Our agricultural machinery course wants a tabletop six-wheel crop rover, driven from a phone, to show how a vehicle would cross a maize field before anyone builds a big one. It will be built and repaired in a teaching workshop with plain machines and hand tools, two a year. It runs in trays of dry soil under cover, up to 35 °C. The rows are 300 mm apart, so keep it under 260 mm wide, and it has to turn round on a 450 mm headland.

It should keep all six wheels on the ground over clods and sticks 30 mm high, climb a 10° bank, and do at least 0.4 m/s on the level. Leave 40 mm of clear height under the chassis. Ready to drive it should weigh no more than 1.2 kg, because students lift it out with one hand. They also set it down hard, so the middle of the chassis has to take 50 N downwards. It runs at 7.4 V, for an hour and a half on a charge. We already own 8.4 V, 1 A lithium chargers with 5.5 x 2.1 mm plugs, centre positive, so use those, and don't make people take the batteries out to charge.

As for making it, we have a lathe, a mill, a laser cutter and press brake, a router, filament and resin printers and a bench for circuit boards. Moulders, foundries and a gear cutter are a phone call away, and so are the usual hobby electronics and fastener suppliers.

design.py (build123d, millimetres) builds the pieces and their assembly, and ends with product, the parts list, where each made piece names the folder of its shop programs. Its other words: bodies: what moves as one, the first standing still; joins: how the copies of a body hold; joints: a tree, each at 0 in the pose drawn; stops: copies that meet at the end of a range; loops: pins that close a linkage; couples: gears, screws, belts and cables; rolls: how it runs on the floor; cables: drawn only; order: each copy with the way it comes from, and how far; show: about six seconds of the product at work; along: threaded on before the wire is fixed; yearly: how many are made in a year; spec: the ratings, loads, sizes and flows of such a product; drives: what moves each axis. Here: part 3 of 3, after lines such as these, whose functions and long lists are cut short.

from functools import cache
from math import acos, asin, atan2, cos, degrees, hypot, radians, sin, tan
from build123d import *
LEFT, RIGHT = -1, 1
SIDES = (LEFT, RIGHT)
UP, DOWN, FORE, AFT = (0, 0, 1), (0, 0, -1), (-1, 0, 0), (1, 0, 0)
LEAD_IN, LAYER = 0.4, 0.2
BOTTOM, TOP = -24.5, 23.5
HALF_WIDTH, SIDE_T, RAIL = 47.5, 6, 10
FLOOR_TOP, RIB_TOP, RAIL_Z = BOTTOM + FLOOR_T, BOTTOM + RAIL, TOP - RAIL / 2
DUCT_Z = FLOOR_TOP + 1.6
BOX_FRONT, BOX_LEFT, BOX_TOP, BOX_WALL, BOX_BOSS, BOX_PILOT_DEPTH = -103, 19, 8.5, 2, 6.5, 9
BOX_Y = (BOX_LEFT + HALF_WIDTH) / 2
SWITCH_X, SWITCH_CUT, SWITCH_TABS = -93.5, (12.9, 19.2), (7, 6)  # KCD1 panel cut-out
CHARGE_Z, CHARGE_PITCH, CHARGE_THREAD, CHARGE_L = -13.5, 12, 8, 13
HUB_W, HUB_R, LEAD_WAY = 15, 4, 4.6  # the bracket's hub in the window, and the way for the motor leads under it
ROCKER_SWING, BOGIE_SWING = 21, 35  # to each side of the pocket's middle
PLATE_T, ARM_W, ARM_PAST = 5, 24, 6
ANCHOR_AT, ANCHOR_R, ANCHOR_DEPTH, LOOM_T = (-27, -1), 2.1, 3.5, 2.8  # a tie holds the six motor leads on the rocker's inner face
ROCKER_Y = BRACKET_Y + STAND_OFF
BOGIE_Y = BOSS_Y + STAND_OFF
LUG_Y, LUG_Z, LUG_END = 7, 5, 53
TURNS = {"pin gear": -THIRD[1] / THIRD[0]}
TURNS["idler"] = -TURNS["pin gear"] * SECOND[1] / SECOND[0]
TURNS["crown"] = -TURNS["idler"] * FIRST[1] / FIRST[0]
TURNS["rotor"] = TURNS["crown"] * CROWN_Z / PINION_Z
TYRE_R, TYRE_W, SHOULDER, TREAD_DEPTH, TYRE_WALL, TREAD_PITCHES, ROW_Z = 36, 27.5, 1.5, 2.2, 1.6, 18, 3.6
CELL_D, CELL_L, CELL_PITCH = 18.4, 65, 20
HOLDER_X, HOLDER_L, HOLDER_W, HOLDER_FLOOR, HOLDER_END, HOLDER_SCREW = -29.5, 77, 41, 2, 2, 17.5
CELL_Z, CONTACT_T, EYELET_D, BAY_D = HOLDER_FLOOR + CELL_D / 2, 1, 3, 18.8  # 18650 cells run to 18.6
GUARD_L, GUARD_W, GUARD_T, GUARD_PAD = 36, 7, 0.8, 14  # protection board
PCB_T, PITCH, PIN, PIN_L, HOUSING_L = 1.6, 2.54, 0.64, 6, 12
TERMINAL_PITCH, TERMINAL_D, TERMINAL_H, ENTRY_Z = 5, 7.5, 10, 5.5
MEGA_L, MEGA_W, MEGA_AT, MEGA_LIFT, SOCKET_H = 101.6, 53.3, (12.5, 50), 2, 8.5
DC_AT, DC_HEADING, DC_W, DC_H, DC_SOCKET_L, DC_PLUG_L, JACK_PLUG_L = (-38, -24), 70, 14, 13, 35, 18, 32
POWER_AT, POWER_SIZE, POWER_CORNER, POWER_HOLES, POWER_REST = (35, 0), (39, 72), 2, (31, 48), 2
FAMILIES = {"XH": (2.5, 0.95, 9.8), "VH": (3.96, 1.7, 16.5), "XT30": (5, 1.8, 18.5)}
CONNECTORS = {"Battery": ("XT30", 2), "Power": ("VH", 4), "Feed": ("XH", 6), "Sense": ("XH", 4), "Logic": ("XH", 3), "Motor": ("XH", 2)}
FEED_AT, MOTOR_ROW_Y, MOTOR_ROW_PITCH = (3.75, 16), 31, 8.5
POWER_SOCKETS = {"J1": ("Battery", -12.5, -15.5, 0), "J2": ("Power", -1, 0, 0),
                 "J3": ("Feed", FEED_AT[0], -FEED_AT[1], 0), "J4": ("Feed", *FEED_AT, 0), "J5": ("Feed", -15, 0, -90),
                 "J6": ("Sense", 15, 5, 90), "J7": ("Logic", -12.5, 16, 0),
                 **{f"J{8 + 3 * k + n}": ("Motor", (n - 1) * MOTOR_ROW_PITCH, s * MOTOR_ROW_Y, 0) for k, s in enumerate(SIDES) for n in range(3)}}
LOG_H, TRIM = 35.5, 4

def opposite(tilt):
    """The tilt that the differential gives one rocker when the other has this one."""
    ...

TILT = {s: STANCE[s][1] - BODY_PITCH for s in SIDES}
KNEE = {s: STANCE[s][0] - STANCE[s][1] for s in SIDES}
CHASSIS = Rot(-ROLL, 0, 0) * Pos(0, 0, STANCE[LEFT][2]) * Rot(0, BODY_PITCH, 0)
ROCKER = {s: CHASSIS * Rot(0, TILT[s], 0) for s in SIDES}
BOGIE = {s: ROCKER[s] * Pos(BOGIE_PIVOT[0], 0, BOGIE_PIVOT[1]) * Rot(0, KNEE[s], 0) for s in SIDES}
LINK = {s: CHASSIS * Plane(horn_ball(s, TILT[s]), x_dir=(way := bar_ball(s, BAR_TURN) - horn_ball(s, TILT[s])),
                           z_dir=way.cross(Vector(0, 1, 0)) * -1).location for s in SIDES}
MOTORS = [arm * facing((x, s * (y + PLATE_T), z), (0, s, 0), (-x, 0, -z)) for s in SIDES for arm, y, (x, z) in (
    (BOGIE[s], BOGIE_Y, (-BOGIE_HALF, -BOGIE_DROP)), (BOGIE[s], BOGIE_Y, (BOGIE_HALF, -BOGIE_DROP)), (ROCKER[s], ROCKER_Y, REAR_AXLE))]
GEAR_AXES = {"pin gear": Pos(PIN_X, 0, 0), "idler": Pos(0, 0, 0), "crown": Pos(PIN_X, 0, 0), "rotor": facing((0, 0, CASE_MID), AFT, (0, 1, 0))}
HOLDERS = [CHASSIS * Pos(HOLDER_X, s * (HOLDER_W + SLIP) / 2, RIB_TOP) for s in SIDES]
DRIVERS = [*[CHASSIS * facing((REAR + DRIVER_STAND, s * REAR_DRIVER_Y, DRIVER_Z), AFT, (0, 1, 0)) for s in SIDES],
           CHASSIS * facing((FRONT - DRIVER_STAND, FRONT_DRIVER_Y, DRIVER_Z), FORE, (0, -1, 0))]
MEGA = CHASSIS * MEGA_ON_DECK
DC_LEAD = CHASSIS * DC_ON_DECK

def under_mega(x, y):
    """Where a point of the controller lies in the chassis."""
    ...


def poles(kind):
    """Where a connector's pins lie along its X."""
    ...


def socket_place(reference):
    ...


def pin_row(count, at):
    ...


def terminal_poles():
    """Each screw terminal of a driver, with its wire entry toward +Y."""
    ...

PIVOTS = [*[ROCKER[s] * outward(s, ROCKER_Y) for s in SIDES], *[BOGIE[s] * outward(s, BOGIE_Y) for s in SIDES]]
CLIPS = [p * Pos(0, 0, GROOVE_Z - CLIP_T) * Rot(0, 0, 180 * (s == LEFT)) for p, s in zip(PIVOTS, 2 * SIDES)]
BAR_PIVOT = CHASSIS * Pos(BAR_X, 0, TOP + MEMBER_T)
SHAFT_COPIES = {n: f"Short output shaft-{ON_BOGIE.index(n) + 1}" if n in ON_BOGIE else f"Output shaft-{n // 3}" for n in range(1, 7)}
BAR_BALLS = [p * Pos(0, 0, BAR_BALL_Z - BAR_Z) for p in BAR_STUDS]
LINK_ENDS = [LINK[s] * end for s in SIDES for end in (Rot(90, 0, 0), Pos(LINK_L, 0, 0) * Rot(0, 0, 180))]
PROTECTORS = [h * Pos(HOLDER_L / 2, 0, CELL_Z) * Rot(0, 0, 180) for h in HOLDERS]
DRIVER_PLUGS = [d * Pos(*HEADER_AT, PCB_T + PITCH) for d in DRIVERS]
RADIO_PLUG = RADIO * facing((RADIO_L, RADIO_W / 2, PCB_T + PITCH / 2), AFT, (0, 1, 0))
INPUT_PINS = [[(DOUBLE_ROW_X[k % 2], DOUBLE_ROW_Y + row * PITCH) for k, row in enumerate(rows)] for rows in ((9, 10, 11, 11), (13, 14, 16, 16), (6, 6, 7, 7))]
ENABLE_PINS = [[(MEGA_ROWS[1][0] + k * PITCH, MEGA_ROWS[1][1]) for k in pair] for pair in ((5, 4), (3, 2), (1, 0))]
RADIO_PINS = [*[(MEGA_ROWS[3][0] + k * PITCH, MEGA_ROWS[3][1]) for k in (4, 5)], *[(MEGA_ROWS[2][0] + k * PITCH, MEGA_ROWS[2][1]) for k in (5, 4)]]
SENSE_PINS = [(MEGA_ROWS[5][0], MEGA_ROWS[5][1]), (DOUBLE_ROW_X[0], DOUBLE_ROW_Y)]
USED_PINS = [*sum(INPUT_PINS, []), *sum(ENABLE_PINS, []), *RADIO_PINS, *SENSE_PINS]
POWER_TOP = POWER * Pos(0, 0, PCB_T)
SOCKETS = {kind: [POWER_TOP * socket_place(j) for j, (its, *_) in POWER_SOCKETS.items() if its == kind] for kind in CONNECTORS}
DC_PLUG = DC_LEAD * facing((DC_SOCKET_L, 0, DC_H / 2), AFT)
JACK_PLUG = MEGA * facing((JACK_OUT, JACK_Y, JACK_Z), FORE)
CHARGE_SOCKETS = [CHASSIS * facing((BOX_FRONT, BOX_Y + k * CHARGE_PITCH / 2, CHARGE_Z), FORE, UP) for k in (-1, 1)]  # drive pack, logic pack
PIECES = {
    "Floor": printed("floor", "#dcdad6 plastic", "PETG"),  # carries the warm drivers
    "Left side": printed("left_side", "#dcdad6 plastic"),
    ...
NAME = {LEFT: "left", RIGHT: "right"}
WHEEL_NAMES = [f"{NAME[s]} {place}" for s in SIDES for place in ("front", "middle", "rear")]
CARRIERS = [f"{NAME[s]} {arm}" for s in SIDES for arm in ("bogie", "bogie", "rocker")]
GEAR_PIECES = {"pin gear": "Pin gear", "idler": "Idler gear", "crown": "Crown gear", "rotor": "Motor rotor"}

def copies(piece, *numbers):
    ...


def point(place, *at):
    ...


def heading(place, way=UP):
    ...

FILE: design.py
def motor_fixed(n):
    return [*[f"{p}-{n}" for p in ("Inner gear case", "Outer gear case", "Gear pin", "Motor can", "Motor end cap", "Motor strap")],
            *copies("Motor lug", 2 * n - 1, 2 * n), *copies("Case screw", 2 * n - 1, 2 * n)]


def motor_mounted(n):
    return [*motor_fixed(n), f"Motor screw-{n}", f"Motor nut-{n}", f"Cable tie-{n}"]


def bodies():
    found = {"chassis": [], "bar": ["Differential bar-1", *copies("Bar stud", 1, 2), *copies("Stud nut", 1, 2), *copies("Rod end ball", 2, 4), *copies("Lock nut", 6, 7)]}
    pivot = lambda n: [f"{piece}-{n}" for piece in ("Pivot axle", "Pivot clip", "Pivot screw", "Large washer")]
    for k, s in enumerate(SIDES, 1):
        found[f"{NAME[s]} rocker"] = [f"{NAME[s].title()} rocker-1", *motor_mounted(3 * k), *pivot(k), f"Lead tie-{k}", f"Long screw-{k + 1}",
                                      f"Large washer-{k + 7}", f"Lock nut-{k + 3}", f"Rod end ball-{2 * k - 1}"]
        found[f"{NAME[s]} bogie"] = [f"Bogie-{k}", *pivot(k + 2), *motor_mounted(3 * k - 2), *motor_mounted(3 * k - 1)]
        found[f"{NAME[s]} link"] = [f"Link rod-{k}", *copies("Rod end", 2 * k - 1, 2 * k), *copies("Nut", 2 * k - 1, 2 * k)]
    for n, name in enumerate(WHEEL_NAMES, 1):
        found[f"{name} wheel"] = [SHAFT_COPIES[n], f"Rim-{n}", f"Tyre-{n}"]
        found |= {f"{name} {gear}": [f"{piece}-{n}"] for gear, piece in GEAR_PIECES.items()}
    return found


def hinge(name, on, place, axis, **more):
    return {"name": name, "type": "hinge", "on": on, "moves": name, "at": point(place), "axis": axis, **more}


ACROSS = heading(CHASSIS, (0, 1, 0))
STOP_TILTS = [-TRIM - ROCKER_SWING, -TRIM + ROCKER_SWING]
TILT_RANGE = [max(STOP_TILTS[0], opposite(STOP_TILTS[1])), min(STOP_TILTS[1], opposite(STOP_TILTS[0]))]
ROCKER_RANGE = [t - TILT[LEFT] for t in TILT_RANGE]
BOGIE_RANGE = {s: [k * BOGIE_SWING - KNEE[s] for k in (-1, 1)] for s in SIDES}


def joints():
    found = [hinge("left rocker", "chassis", PIVOTS[0], ACROSS, range=ROCKER_RANGE, holds_by="load", lifted=True),
             hinge("right rocker", "chassis", PIVOTS[1], ACROSS),
             hinge("bar", "chassis", BAR_PIVOT, heading(CHASSIS))]
    for k, s in enumerate(SIDES):
        found.append(hinge(f"{NAME[s]} bogie", f"{NAME[s]} rocker", PIVOTS[k + 2], ACROSS, range=BOGIE_RANGE[s], holds_by="load", lifted=True))
        found.append({"name": f"{NAME[s]} link", "type": "ball", "on": f"{NAME[s]} rocker", "moves": f"{NAME[s]} link", "at": point(LINK[s]), "axis": heading(LINK[s], AFT)})
    for name, carrier, m in zip(WHEEL_NAMES, CARRIERS, MOTORS):
        found.append(hinge(f"{name} wheel", carrier, m, heading(m)))
        found += [hinge(f"{name} {gear}", carrier, m * axis, heading(m * axis)) for gear, axis in GEAR_AXES.items()]
    return found


def stops():
    """Lugs and pins in pockets; through the differential, the rocker that reaches its pin first stops both."""
    found = [{"joint": f"{NAME[s]} bogie", "at": end, "between": [f"Bogie-{k}", f"{NAME[s].title()} rocker-1"]} for k, s in enumerate(SIDES, 1) for end in BOGIE_RANGE[s]]
    return found + [{"joint": "left rocker", "at": end, "between": ["Left rocker-1", "Stop pin-1"] if tilt in STOP_TILTS else ["Right rocker-1", "Stop pin-2"]}
                    for end, tilt in zip(ROCKER_RANGE, TILT_RANGE)]


def gear_couples():
    train, turns = ["wheel", *GEAR_PIECES], {"wheel": 1, **TURNS}
    copy = lambda gear, n: f"{GEAR_PIECES[gear]}-{n}" if gear in GEAR_PIECES else SHAFT_COPIES[n]
    return [{"follows": f"{name} {fast}", "drive": f"{name} {slow}", "ratio": turns[fast] / turns[slow], "between": [copy(fast, n), copy(slow, n)], "unit": True}
            for n, name in enumerate(WHEEL_NAMES, 1) for slow, fast in zip(train, train[1:])]


def connector_copies(half, kinds=CONNECTORS):
    return [f"{kind} {half}-{n + 1}" for kind in kinds for n in range(len(SOCKETS[kind]))]


def joins():
    found = [["Main switch-1", "Switch box-1", "snap"],
             ["Radio tie-1", "Radio board-1", "tie"], ["Radio tie-1", "Deck-1", "tie"], ["Socket band-1", "DC socket-1", "tie"], ["Socket band-1", "Deck-1", "tie"],
             ["Controller headers-1", "Controller board-1", "solder"], ["Controller USB socket-1", "Controller board-1", "solder"]]
    for n, arm in enumerate(("Bogie-1", "Bogie-1", "Left rocker-1", "Bogie-2", "Bogie-2", "Right rocker-1"), 1):
        found += [[f"Rim-{n}", SHAFT_COPIES[n], "press"], [f"Cable tie-{n}", f"Outer gear case-{n}", "tie"], [f"Cable tie-{n}", arm, "tie"]]
    for k, s in enumerate(SIDES, 1):
        found += [[f"Stop pin-{k}", f"Pivot bracket-{k}", "press"], [f"Lead tie-{k}", f"{NAME[s].title()} rocker-1", "tie"]]
    found += [[f"Pivot clip-{n}", f"Pivot axle-{n}", "snap"] for n in range(1, 5)]
    found += [[socket, "Power board-1", "solder"] for socket in connector_copies("socket")]
    plugs = [("Radio plug-1", "Radio chips-1"), ("DC plug-1", "DC socket-1"), ("Controller plug-1", "Controller headers-1"),
             *zip(connector_copies("plug"), connector_copies("socket")), *[(f"Driver plug-{n}", f"Driver chips-{n}") for n in range(1, 4)],
             *[(f"Jumper plug-{n + 1}", "Controller headers-1") for n in range(len(USED_PINS))]]
    found += [[plug, socket, "press"] for plug, socket in plugs]
    found.append(["DC terminal-1", "DC socket-1", "press"])
    found += [[f"Holder {part}-{n}", f"Cell holder-{(n + 1) // 2}", "press"] for part in ("spring", "contact") for n in range(1, 5)]
    found += [[f"Protection board-{k}", f"Holder {eyelet}", "solder"] for k, eyelets in ((1, ("spring-1", "contact-2")), (2, ("spring-3", "contact-4"))) for eyelet in eyelets]
    return found + [[f"{kind} cell-{n}", f"Cell holder-{k}", "snap"] for k, kind in enumerate(("Drive", "Logic"), 1) for n in (1, 2)]


def put(names, place=None, way=UP, travel=40, **more):
    """A step of assembly: these copies come from that way of that place."""
    step = {"put": [names] if isinstance(names, str) else names, **more}
    return step | {"from": heading(place, way), "travel": travel} if place else step


def mount_motor(n):
    m = MOTORS[n - 1]
    return [put([*motor_fixed(n), SHAFT_COPIES[n], *[f"{p}-{n}" for p in GEAR_PIECES.values()]], m),
            put(f"Motor screw-{n}", m, DOWN), put(f"Motor nut-{n}", m), put(f"Cable tie-{n}", in_place="tied")]


def fit_axle(n):
    p = PIVOTS[n - 1]
    return [put(f"Pivot axle-{n}", p, DOWN), put(f"Large washer-{n}", p), put(f"Pivot screw-{n}", p)]

def order():
    # The drivers and the switch box get their leads on the bench, and each plugs into the power board as a unit.
    # Their leads lie in the ducts before the holders cover them, and the motors' leads under the brackets' hubs before the rockers' axles go in.
    steps = [put("Floor-1"),
             {"group": "switch box", "steps": [put("Switch box-1"), put(copies("Charge socket", 1, 2), CHASSIS, FORE),
                                               put(copies("Charge socket nut", 1, 2), path=[heading(CHASSIS, (11.5, 0, 0)), heading(CHASSIS, (0, 0, -20))]),
                                               put("Main switch-1", CHASSIS)]},
             put("@switch box", CHASSIS), put(copies("Box screw", 1, 2), CHASSIS, DOWN)]
    steps += [{"group": "power board", "steps": [put("Power board-1"), put(connector_copies("socket"), CHASSIS)]},
              put("@power board", CHASSIS, travel=60), put(copies("Board screw", 5, 6, 7, 8), CHASSIS, travel=60)]
    for n, d in enumerate(DRIVERS, 1):
        steps += [put([*[f"Driver {p}-{n}" for p in ("board", "heat sink", "chips", "terminals", "contacts")], *copies("Terminal screw", *range(7 * n - 6, 7 * n + 1))], d),
                  put(copies("Board screw", *range(5 + 4 * n, 9 + 4 * n)), d), put(f"Supply capacitor-{n}", CHASSIS), put(f"Driver plug-{n}", d)]
    for k in (1, 2):
        steps.append(put([f"Cell holder-{k}", f"Protection board-{k}", *copies("Holder spring", 2 * k - 1, 2 * k), *copies("Holder contact", 2 * k - 1, 2 * k)], CHASSIS, travel=60))
    steps += [put(copies("Board screw", 1, 2, 3, 4), CHASSIS, travel=60)]
    for k, s in enumerate(SIDES, 1):
        out, into, side, rocker = (0, s, 0), (0, -s, 0), f"{NAME[s].title()} side-1", f"{NAME[s].title()} rocker-1"
        steps += [{"group": f"{NAME[s]} bogie", "steps": [put(f"Bogie-{k}"), *fit_axle(k + 2), *mount_motor(3 * k - 2), *mount_motor(3 * k - 1)]},
                  {"group": f"{NAME[s]} rocker", "steps": [
                      put(rocker), *fit_axle(k), *mount_motor(3 * k), put(f"@{NAME[s]} bogie", CHASSIS, out),
                      put(f"Pivot clip-{k + 2}", CLIPS[k + 1], FORE, 15), put(f"Lead tie-{k}", in_place="tied")]},
                  {"group": f"{NAME[s]} bracket", "steps": [put(f"Pivot bracket-{k}"), put(f"Stop pin-{k}", CHASSIS, out)]},
                  {"group": f"{NAME[s]} side", "steps": [
                      put(side), put(f"Lock nut-{k + 7}", CHASSIS, into), put(f"@{NAME[s]} bracket", CHASSIS, out), put(f"Bracket screw-{k}", CHASSIS, out)]},
                  put(f"@{NAME[s]} side", CHASSIS, out), put([*copies("Side screw", 2 * k - 1, 2 * k), *copies("Foot screw", 2 * k - 1, 2 * k)], CHASSIS, out),
                  put(f"@{NAME[s]} rocker", CHASSIS, out),
                  put(f"Pivot clip-{k}", path=[heading(CLIPS[k - 1], (-20, 0, 0)), heading(CHASSIS, (0, -s * 12, 0)), heading(CHASSIS, (0, 0, 50))])]
    steps.append(put(connector_copies("plug"), CHASSIS, travel=60))
    steps.append(put([*copies("Drive cell", 1, 2), *copies("Logic cell", 1, 2)], CHASSIS, travel=60))
    steps += [{"group": "differential", "steps": [
        put("Differential bar-1"), put(copies("Bar stud", 1, 2), CHASSIS, DOWN), put(copies("Stud nut", 1, 2), CHASSIS), put("Pivot sleeve-1", CHASSIS, DOWN),
        put("Cross member-1", CHASSIS, DOWN), put("Large washer-5", CHASSIS), put("Long screw-1", CHASSIS),
        put("Small washer-1", CHASSIS, DOWN), put("Lock nut-1", CHASSIS, DOWN)]}, put("@differential", CHASSIS)]
    for k, s in enumerate(SIDES, 1):
        out, into, ends = (0, s, 0), (0, -s, 0), (2 * k - 1, 2 * k)
        steps += [put(f"Large washer-{k + 5}", CHASSIS, out), put(f"Short screw-{k}", CHASSIS, out),
                  put(f"Small washer-{k + 1}", CHASSIS, into, 15), put(f"Lock nut-{k + 1}", CHASSIS, into, 15),
                  {"group": f"{NAME[s]} link", "steps": [put(f"Link rod-{k}"), *[step for n in ends for step in (
                      put(f"Nut-{n}", LINK_ENDS[n - 1], FORE), put([f"Rod end-{n}", f"Rod end ball-{n}"], LINK_ENDS[n - 1], FORE))]]},
                  put(f"@{NAME[s]} link", CHASSIS), put(f"Lock nut-{k + 5}", CHASSIS), put(f"Large washer-{k + 7}", CHASSIS),
                  put(f"Long screw-{k + 1}", CHASSIS, out), put(f"Lock nut-{k + 3}", CHASSIS, into, 20)]
    steps += [{"group": "logic lead", "steps": [put(["DC socket-1", "DC terminal-1"]), put("DC plug-1", DC_LEAD, AFT)]},
              {"group": "deck", "steps": [put("Deck-1"), put("@logic lead", CHASSIS, DOWN), put("Socket band-1", in_place="tied")]},
              put("@deck", CHASSIS), put(copies("Deck screw", 1, 2, 3, 4), CHASSIS),
              put(["Controller board-1", "Controller headers-1", "Controller USB socket-1"], CHASSIS), put(copies("Controller screw", 1, 2, 3), CHASSIS),
              {"group": "radio", "steps": [put(["Radio board-1", "Radio chips-1", "Radio sleeve-1"]), put("Radio plug-1", RADIO_PLUG)]}, put("@radio", CHASSIS),
              put("Radio tie-1", in_place="tied"),
              *[put(f"Jumper plug-{n + 1}", CHASSIS) for n in range(len(USED_PINS))], put("Controller plug-1", MEGA, FORE)]
    return steps + [put([f"Rim-{n}", f"Tyre-{n}"], m) for n, m in enumerate(MOTORS, 1)]


# Drive rail, 7.4 V, 1 to 2.6 A when driving, 7.2 A for a moment with all six motors stalled: left holder and its 8 A protection board - J1 -
#   resettable fuse (holds 3 A, trips by 5 A) - J2 and one pole of the main switch - J3, J4, J5 - the three drivers. The switch cuts all drives.
#   Left driver: left middle and rear motor; right driver: right middle and rear motor; front driver: both front motors. Each has four inputs and two PWM enables.
#   Each 2 A channel comes back through its driver's plug, passes a resettable fuse of its own (holds 0.5 A, trips by 1 A) and leaves by a motor plug, J8 to J13.
#   A motor takes 0.41 A at its rated torque and 1.2 A stalled at 6 V. A short trips its fuse; a jammed wheel, at under 1 A behind the bridge, may not.
#   The bridges drop 1.5 to 2.5 V; on fresh cells the firmware must hold the motors to 6 V by PWM, and it stops them when the radio link drops.
# Logic rail, 7.4 V, 0.15 A: right holder and its protection board - J7 - resettable fuse (holds 1.1 A, trips by 2 A) - J2 and the switch's other pole -
#   DC socket and plug - the controller's jack. Its 5 V feeds the radio, on Serial1.
#   J6 brings the drive rail's divided voltage to A8, joins the grounds, and divides TX1 down to 3.3 V for the radio's RXD.
# Charging: the cells stay in. Each pack has a socket on the switch box, between its fuse and the switch, for an 8.4 V 1 A lithium charger, centre plus.
JUMPER_D, MOTOR_WIRE_D, SUPPLY_WIRE_D, LINK_WIRE_D = 1.3, 1.3, 1.7, 1.1
INSULATION = {"red": "#c4262b", "black": "#18181a", "blue": "#2a52c4", "green": "#1fa878", "yellow": "#e6cf3c",
              "orange": "#f08a2c", "purple": "#6a35b0", "white": "#ebe6e6", "sky": "#2b86c4"}


def on(body, place, *points):
    """Corners of a lead's way, given in that place, on that body."""
    return [(body, (place * Pos(*p)).position) for p in points]


def fixed(*points):
    return on("chassis", CHASSIS, *points)


def wire(d, colour, way):
    """A wire from the first corner to the last, which rounds off those between."""
    legs = [(body, a, b) for (body, a), (_, b) in zip(way, way[1:])]
    spots = [(legs[0][0], legs[0][1]), *[(body, (a + b) / 2) for body, a, b in legs[1:-1]], way[-1]]
    return {"d": d, "finish": f"{INSULATION[colour]} plastic",
            "through": [[body, list(at), list((b - a).normalized())] for (body, at), (_, a, b) in zip(spots, legs)]}


def bundle(d, colours, heads, trunk, tails):
    """Wires that leave their heads, lie side by side along the trunk, and part for their tails."""
    across, before = heads[-1][-1][1] - heads[0][-1][1], heads[0][-1][1]
    lanes = [[] for _ in colours]
    for (body, at), (_, after) in zip(trunk, [*trunk[1:], tails[0][0]]):
        along = ((at - before).normalized() + (after - at).normalized()).normalized()
        across, before = (across - along * across.dot(along)).normalized(), at
        for k, lane in enumerate(lanes):
            lane.append((body, at + across * (k - (len(lanes) - 1) / 2) * 1.15 * d))
    return [wire(d, colour, [*head, *lane, *tail]) for colour, head, lane, tail in zip(colours, heads, lanes, tails)]


def twisted(body, place, s, path, quarters):
    """Two ways wound round each other along a path on that side."""
    line = Spline(*[(x, s * y, z) for x, y, z in path])
    def strand(k):
        for i in range(quarters + 1):
            along = line % (i / quarters)
            beside = along.cross(Vector(0, s, 0)).normalized()
            yield tuple(line @ (i / quarters) + (beside * cos(radians(90 * i)) + along.cross(beside) * sin(radians(90 * i))) * k * s * 0.7 * MOTOR_WIRE_D)
    return [on(body, place, *strand(k)) for k in (-1, 1)]


def into_terminal(driver, pole, *approach):
    """The last corners of a wire that ends in a driver's screw terminal."""
    return on("chassis", DRIVERS[driver] * terminal_poles()[pole] * Pos(0, TERMINAL_D / 2 - 0.5, ENTRY_Z - PCB_T - 0.6), *approach, (0, 0, 0))


def out_of_plug(reference, rise):
    """The first corners of each wire of a plug on the power board."""
    kind = POWER_SOCKETS[reference][0]
    place = POWER_TOP * socket_place(reference) * Pos(0, 0, FAMILIES[CONNECTORS[kind][0]][2])
    return [on("chassis", place, (x, 0, 0), (x, 0, rise)) for x in poles(kind)]


def backward(ways):
    return [way[::-1] for way in ways]


def into_jumper(pin, *approach):
    x, y = under_mega(*pin)
    top = TOP + MEGA_LIFT + PCB_T + SOCKET_H + HOUSING_L
    return fixed(*[(x + dx, y + dy, top + dz) for dx, dy, dz in (*approach, (0, 0, 0))])


def out_of_housing(place, ways, reach):
    return [on("chassis", place, (x, 0, HOUSING_L), (x, 0, HOUSING_L + reach)) for x, _ in pin_row(ways, (0, 0))]


def ducted(y, end):
    """Down between the holders and the power board, and forward under the holders as far as end."""
    return [(14, y, DUCT_Z + 14), (14, y, DUCT_Z), (1, y, DUCT_Z), (end + 13, y, DUCT_Z), (end, y, DUCT_Z)]


def motor_leads(s):
    """The three pairs of a side drop behind the rocker, are tied to it, and pass under the bracket's hub to their plugs.

    A loop at the bogie's pivot takes the bogie's swing, and a bend between the tie and the hub the rocker's.
    """
    k = SIDES.index(s)
    rocker, bogie, pitch = f"{NAME[s]} rocker", f"{NAME[s]} bogie", 2 * ANCHOR_R / 3
    face, lug_y, behind, way_y = ROCKER_Y + PLATE_T + 1.2 * MOTOR_WIRE_D, BOGIE_Y + PLATE_T + LUG_Z, ROCKER_Y - LOOM_T / 2, HALF_WIDTH - SIDE_T / 2
    side = lambda *points: [(x, s * y, z) for x, y, z in points]
    lugs = lambda n, body: sorted((on(body, MOTORS[3 * k + n], (LUG_END, j * LUG_Y, LUG_Z)) for j in (-1, 1)), key=lambda p: p[0][1].Z)
    loop = lambda n, bends, path, quarters: [lug + on(bogie, BOGIE[s], *side(*bend)) + strand for lug, bend, strand in
                                             zip(lugs(n, bogie), bends, twisted(rocker, ROCKER[s], s, path, quarters))]
    fore = loop(0, ([(0, lug_y + 1, -6), (-1, lug_y, 4)], [(-6, lug_y, 6.5)]), [(-56, 71, 2), (-58, 67, 8), (-56, 59, 11), (-51, 53, 7)], 4)
    middle = loop(1, ([(0, lug_y + 3, -6), (0, lug_y + 2, 4)], [(6, lug_y, 6.5)]), [(-47, 72, 0), (-47, 67, 4.5), (-46, 60, 7), (-44, 52.5, 6.5)], 3)
    rear = [lug + on(rocker, ROCKER[s], *side(bend)) + strand for lug, bend, strand in zip(
        lugs(2, rocker), ((44, face + 2, -24), (48, face + 2, -13)),
        twisted(rocker, ROCKER[s], s, [(x, face, z) for x, z in ((38, -15.5), (22, -12), (12, -4), (4, 7), (-12, 10))], 13))]
    pairs = [(("yellow", "black"), fore, [], [(16, way_y, -1)]),
             (("yellow", "sky"), middle, [], [(26, way_y, 0)]),
             (("sky", "green"), rear, [(-22, face, 10.5), (-38, behind, 11.5)], [(14, way_y, 1), (24, way_y - 5, 2), (40, way_y - 5, 2)])]
    leads = []
    for n, (colours, heads, over, bay) in enumerate(pairs):
        (x, z), lane, way_z = ANCHOR_AT, (n - 1) * pitch, RIB_TOP + LEAD_WAY / 2
        for j, (colour, head, plug) in enumerate(zip(colours, heads, out_of_plug(f"J{8 + 3 * k + n}", 7))):
            layer = (j - 0.5) * pitch
            tied = on(rocker, ROCKER[s], *side(*[(a + layer, b, c + layer) for a, b, c in over], (x - 14 + 2 * n, behind + layer, z + lane), (x + 4, behind + layer, z + lane)))
            framed = fixed(*side((-13 + lane, way_y + layer, 1 + lane), (-14 + lane, way_y + layer, way_z + lane), (0, way_y + layer, way_z + lane),
                                 *[(a, b + layer, way_z + c * pitch) for a, b, c in bay]))
            rise = fixed(*side((POWER_AT[0] + (n - 1) * MOTOR_ROW_PITCH + 2 * layer, way_y, 4)))
            leads.append(wire(MOTOR_WIRE_D, colour, head + tied + framed + rise + plug[::-1]))
    return leads


def driver_leads():
    """Each driver's plug carries one channel, the supply, and the other channel. A rear driver's inner pair runs behind its board to the one window."""
    plus_minus, supply, leads = ("red", "black"), (6, 5), []
    for k, s in enumerate(SIDES):
        side = lambda *points: fixed(*[(x, s * y, z) for x, y, z in points])
        heads = out_of_plug(f"J{3 + k}", 11)
        outer, inner = ((0, 1), (3, 2)) if s == LEFT else ((3, 2), (0, 1))
        for colour, head, pole, z, rise in zip(("yellow", "sky"), heads, inner, (-2, -0.5), (6, 10)):
            behind = side((46, 25, z + 13), (52, 36, z), (61.5, 35, z), (61.5, 24, z), (61, 9, rise))
            leads.append(wire(LINK_WIRE_D, colour, head + behind + into_terminal(k, pole, (-0.6, 2.6, -8.5), (-0.6, 3.2, 0))))
        leads += bundle(SUPPLY_WIRE_D, plus_minus, heads[2:4], side((48, 25, 8), (62.3, 37.5, 2), (62.3, 50, 2), (68, 49, 18), (69, 49, 36)), [into_terminal(k, pole, (0, 10, -1)) for pole in supply])
        leads += bundle(LINK_WIRE_D, ("sky", "green"), out_of_plug(f"J{3 + k}", 7)[4:], side((49, 25, 4), (53, 31, -6), (62.3, 37, -6), (62.3, 47, -6)), [into_terminal(k, pole, (0, 8, 0)) for pole in outer])
    # The front driver's wires run forward under the holders and rise behind it
    heads = out_of_plug("J5", 14)
    leads += bundle(LINK_WIRE_D, ("yellow", "black"), heads[:2], fixed((9, 0, 11), *ducted(-2, -73.5), (-73.5, -2, -2), (-68, 6, 9), (-68, 19, 11), (-82, 17.6, 11)),
                    [into_terminal(2, pole, (0, 4, 0)) for pole in (0, 1)])
    leads += bundle(SUPPLY_WIRE_D, plus_minus, heads[2:4], fixed((13, -13, 11), *ducted(-6, -73.5), (-75, -8, -4), (-76.5, -16, 35)), [into_terminal(2, pole, (0, 11, 0)) for pole in supply])
    leads += bundle(LINK_WIRE_D, ("yellow", "black"), heads[4:], fixed((13, -16, 8), *ducted(-10, -73.5), (-73.5, -11, -2), (-69, -17, 9), (-70, -34, 11)),
                    [into_terminal(2, pole, (0, 8, 0)) for pole in (3, 2)])
    return leads


def supply_leads():
    plus_minus = ("red", "black")
    pads = lambda k: [on("chassis", PROTECTORS[k], (-GUARD_T - 0.8, j * GUARD_PAD, 0), (-GUARD_T - 0.8, j * GUARD_PAD, 20)) for j in (1, -1)]
    leads = [wire(SUPPLY_WIRE_D, colour, head + tail) for colour, head, tail in zip(plus_minus, pads(0), backward(out_of_plug("J1", 10))[::-1])]
    leads += [wire(MOTOR_WIRE_D, colour, head + tail) for colour, head, tail in zip(plus_minus, pads(1), backward(out_of_plug("J7", 16))[::2])]
    # Each holder's front eyelets are linked, and a centre tap runs from there between the cells to its protection board
    eyelet, over = -HOLDER_L / 2 - LEAD_IN, CELL_Z + 8
    for holder, protector in zip(HOLDERS, PROTECTORS):
        left, right = [(eyelet, k * CELL_PITCH / 2, CELL_Z) for k in SIDES]
        leads.append(wire(SUPPLY_WIRE_D, "blue", on("chassis", holder, left, (eyelet - 3, 0, CELL_Z), right)))
        tap = on("chassis", holder, right, (eyelet - 5, 2, over + 3), (eyelet + 12, 0, over + 1), (-HOLDER_L / 4, 0, over), (HOLDER_L / 4, 0, over),
                 (HOLDER_L / 2 - 9, 0, over + 2), (HOLDER_L / 2 + 2.5, 0, over + 3))
        leads.append(wire(LINK_WIRE_D, "blue", tap + on("chassis", protector, (-GUARD_T - 0.6, 0, GUARD_W / 2 - LEAD_IN))))
    # Switch box: the rear pole switches the drive rail, the front pole the logic rail; each charge socket hangs on its pole's live tab
    def tab(pole, k, dz):
        return fixed((SWITCH_X + pole * SWITCH_TABS[1] / 2 + 1.8, BOX_Y + k * (SWITCH_TABS[0] / 2 - (0.5 if pole < 0 else 0)), BOX_TOP - 14 + dz))

    lug = lambda n, k, *approach: on("chassis", CHARGE_SOCKETS[n] * Pos(2 * k, 0, -CHARGE_L), *approach, (0, 0, 0))
    ends = [fixed((-74, 26, -3), (-83, 32, -5)) + tab(-1, 1, -1.5), fixed((-74, 25, -5)) + tab(1, -1, -1.5),
            fixed((-74, 28, -4)) + tab(1, 1, -1), fixed((-74, 27, -7)) + lug(0, 1)]
    for d, colour, head, lane, end in zip((MOTOR_WIRE_D, SUPPLY_WIRE_D, SUPPLY_WIRE_D, MOTOR_WIRE_D), ("red", "red", "red", "black"), out_of_plug("J2", 12), (2, 1, 3, 0), ends):
        y = 2 * lane + 0.5
        leads.append(wire(d, colour, head + fixed((12, y, 16), *ducted(y, lane - 59), (lane - 64, y + 19, DUCT_Z), (-75, y + 19, DUCT_Z)) + end))
    leads += [wire(LINK_WIRE_D, "red", tab(1, -1, 1.5) + fixed((-82, 29, -4.5)) + lug(0, -1, (0, 0, -8))),
              wire(LINK_WIRE_D, "red", tab(-1, 1, 1.5) + fixed((-90, 34.5, -4.5), (-82, 35, -4.5)) + lug(1, -1, (0, 0, -8))),
              wire(LINK_WIRE_D, "black", lug(0, 1, (0, 0, -7))[::-1] + lug(1, 1, (0, 0, -7)))]
    leads += bundle(MOTOR_WIRE_D, plus_minus, [tab(-1, -1, 0) + fixed((-88, 33, -6), (-76, 33, -5)), lug(1, 1) + fixed((-74, 37, -10))],
                    fixed((-73, 31, 10), (-58, 2, 13), (-56, -38, 13)), [on("chassis", DC_LEAD, (-11, j * 2.5, DC_H / 2 - 1), (3, j * 2.5, DC_H / 2 - 1)) for j in (1, -1)])
    # The controller's lead turns up and back at its plug, clear of the right middle tyre
    leads += bundle(MOTOR_WIRE_D, ("black", "black"), [on("chassis", DC_PLUG, (j * 0.7, 0, DC_PLUG_L), (j * 0.7, 0, DC_PLUG_L + 8)) for j in (-1, 1)],
                    fixed((-12, 35, 28), (8, 37, 43), (29, 46, 45), (26, 89, 46)), [on("chassis", JACK_PLUG, (j * 0.7, 0, JACK_PLUG_L + 6), (j * 0.7, 0, JACK_PLUG_L)) for j in (-1, 1)])
    return leads


# Each rear driver's jumpers arch to the controller singly or in pairs: their colours and corners
ARCHES = [[(("white",), [(123, -30, 29), (115, -52, 83), (77, -42, 81)]), (("purple", "blue"), [(131, -39, 48), (112, -43, 93), (60, -45, 79)]),
           (("white", "purple"), [(130, -34, 52), (98, -45, 100), (45, -41, 74)]), (("white",), [(127, -30, 50), (98, -49, 96), (73, -45, 72)])],
          [(("white",), [(126, -4, 33), (120, -35, 85), (78, -23, 86)]), (("orange", "orange"), [(130, -5, 24), (116, -13, 42), (70, -34, 88)]),
           (("yellow", "green"), [(131, -4, 61), (101, -34, 98), (55, -40, 70)]), (("white",), [(121, 5, 29), (125, -27, 82), (76, -23, 88)])]]
RADIO_ARCHES = [(("red", "black"), [(50, 60, 40), (60, 48, 88), (16, 21, 95)]), (("yellow",), [(76, 50, 50), (84, 3, 120), (60, -35, 77)]),
                (("white",), [(84, 48, 52), (90, 3, 112), (61, -32, 73)])]


def arched(arches, heads, pins):
    """Jumpers from these heads, over their arches, to these sockets of the controller."""
    leads = []
    for colours, path in arches:
        span = slice(len(leads), len(leads) + len(colours))
        tails = [into_jumper(pin, (0, 0, 10)) for pin in pins[span]]
        leads += bundle(JUMPER_D, colours, heads[span], fixed(*path), tails) if colours[1:] else [wire(JUMPER_D, colours[0], heads[span][0] + fixed(*path) + tails[0])]
    return leads


def signal_leads():
    pins = [[enables[0], *inputs, enables[1]] for inputs, enables in zip(INPUT_PINS, ENABLE_PINS)]
    leads = [lead for k, arches in enumerate(ARCHES) for lead in arched(arches, out_of_housing(DRIVER_PLUGS[k], 6, 14), pins[k])]
    # TX1's jumper goes down to the power board's divider, and a short one comes up from there to the radio's RXD
    sense, radio = out_of_plug("J6", 17), out_of_housing(RADIO_PLUG, 4, 9)
    leads += arched(RADIO_ARCHES, [*radio[:3], sense[3] + fixed((6, 24, 15), (6, 28, 39))], RADIO_PINS)
    leads.append(wire(JUMPER_D, "black", sense[2] + fixed((5, 21, 17), (2, 31, 24), (11, 36, 38)) + radio[3][::-1]))
    tails = [into_jumper(pin, (-14, 0, 8 + j), (0, 0, 7 + j)) for j, pin in enumerate(pins[2])]
    leads += bundle(JUMPER_D, ("white", "purple", "blue", "green", "orange", "white"), out_of_housing(DRIVER_PLUGS[2], 6, 7),
                    fixed((-107, 2, 35), (-78, 0, 37), (-76, -4, 15), (-56, -12, 17), (-42, -26, 25), (-22, -34, 28), (-6, -34, 42)), tails)
    leads += bundle(JUMPER_D, ("white", "black"), sense[:2], fixed((36, -24, 15), (5, -27, 15), (4, -27, 40), (5, -29, 56)), [into_jumper(pin, (0, 0, 9)) for pin in SENSE_PINS])
    return leads


def cables():
    return motor_leads(LEFT) + motor_leads(RIGHT) + driver_leads() + supply_leads() + signal_leads()


DRIVE = 200
product = {
    "name": "Six-wheel rocker-bogie crop rover",
    "yearly": 2,
    "pieces": PIECES,
    "bodies": bodies(),
    "joins": joins(),
    "joints": joints(),
    "loops": [{"between": [f"{NAME[s]} link", "bar"], "at": point(at), "axis": heading(CHASSIS), "type": "ball"} for s, at in zip(SIDES, BAR_BALLS)],
    "couples": gear_couples(),
    "stops": stops(),
    # At 6 V: 0.08 N m stalled, a quarter of that for long, 200 rpm unloaded; no brake and no encoder
    "drives": [{"joint": f"{name} wheel", "by": [f"Motor can-{n}", f"Motor rotor-{n}"], "rated": 0.02, "peak": 0.08, "speed": 1200, "brake": False} for n, name in enumerate(WHEEL_NAMES, 1)],
    "rolls": {"along": [-1, 0, 0], "wheels": [[f"{name} wheel", f"Tyre-{n}"] for n, name in enumerate(WHEEL_NAMES, 1) if n > 1]},
    "cables": cables(),
    "order": order(),
    "show": [{"move": {"roll": DRIVE, "left front wheel": degrees(DRIVE / TYRE_R)}, "seconds": 2},
             {"move": {"left rocker": 10, "left bogie": -25, "right bogie": 22}, "seconds": 1.2},
             {"move": {"left rocker": -12, "left bogie": 15, "right bogie": -20}, "seconds": 1.4},
             {"move": {"left rocker": 0, "left bogie": 0, "right bogie": 0}, "seconds": 0.8},
             {"move": {"roll": 0, "left front wheel": 0}, "seconds": 1.5}],
    "spec": {"grams": 1000, "volts": 7.4, "run_hours": 1.5, "loads": [{"on": "Floor-1", "newtons": 50, "way": list(DOWN), "at": point(CHASSIS, 0, 0, FLOOR_TOP)}]},
}
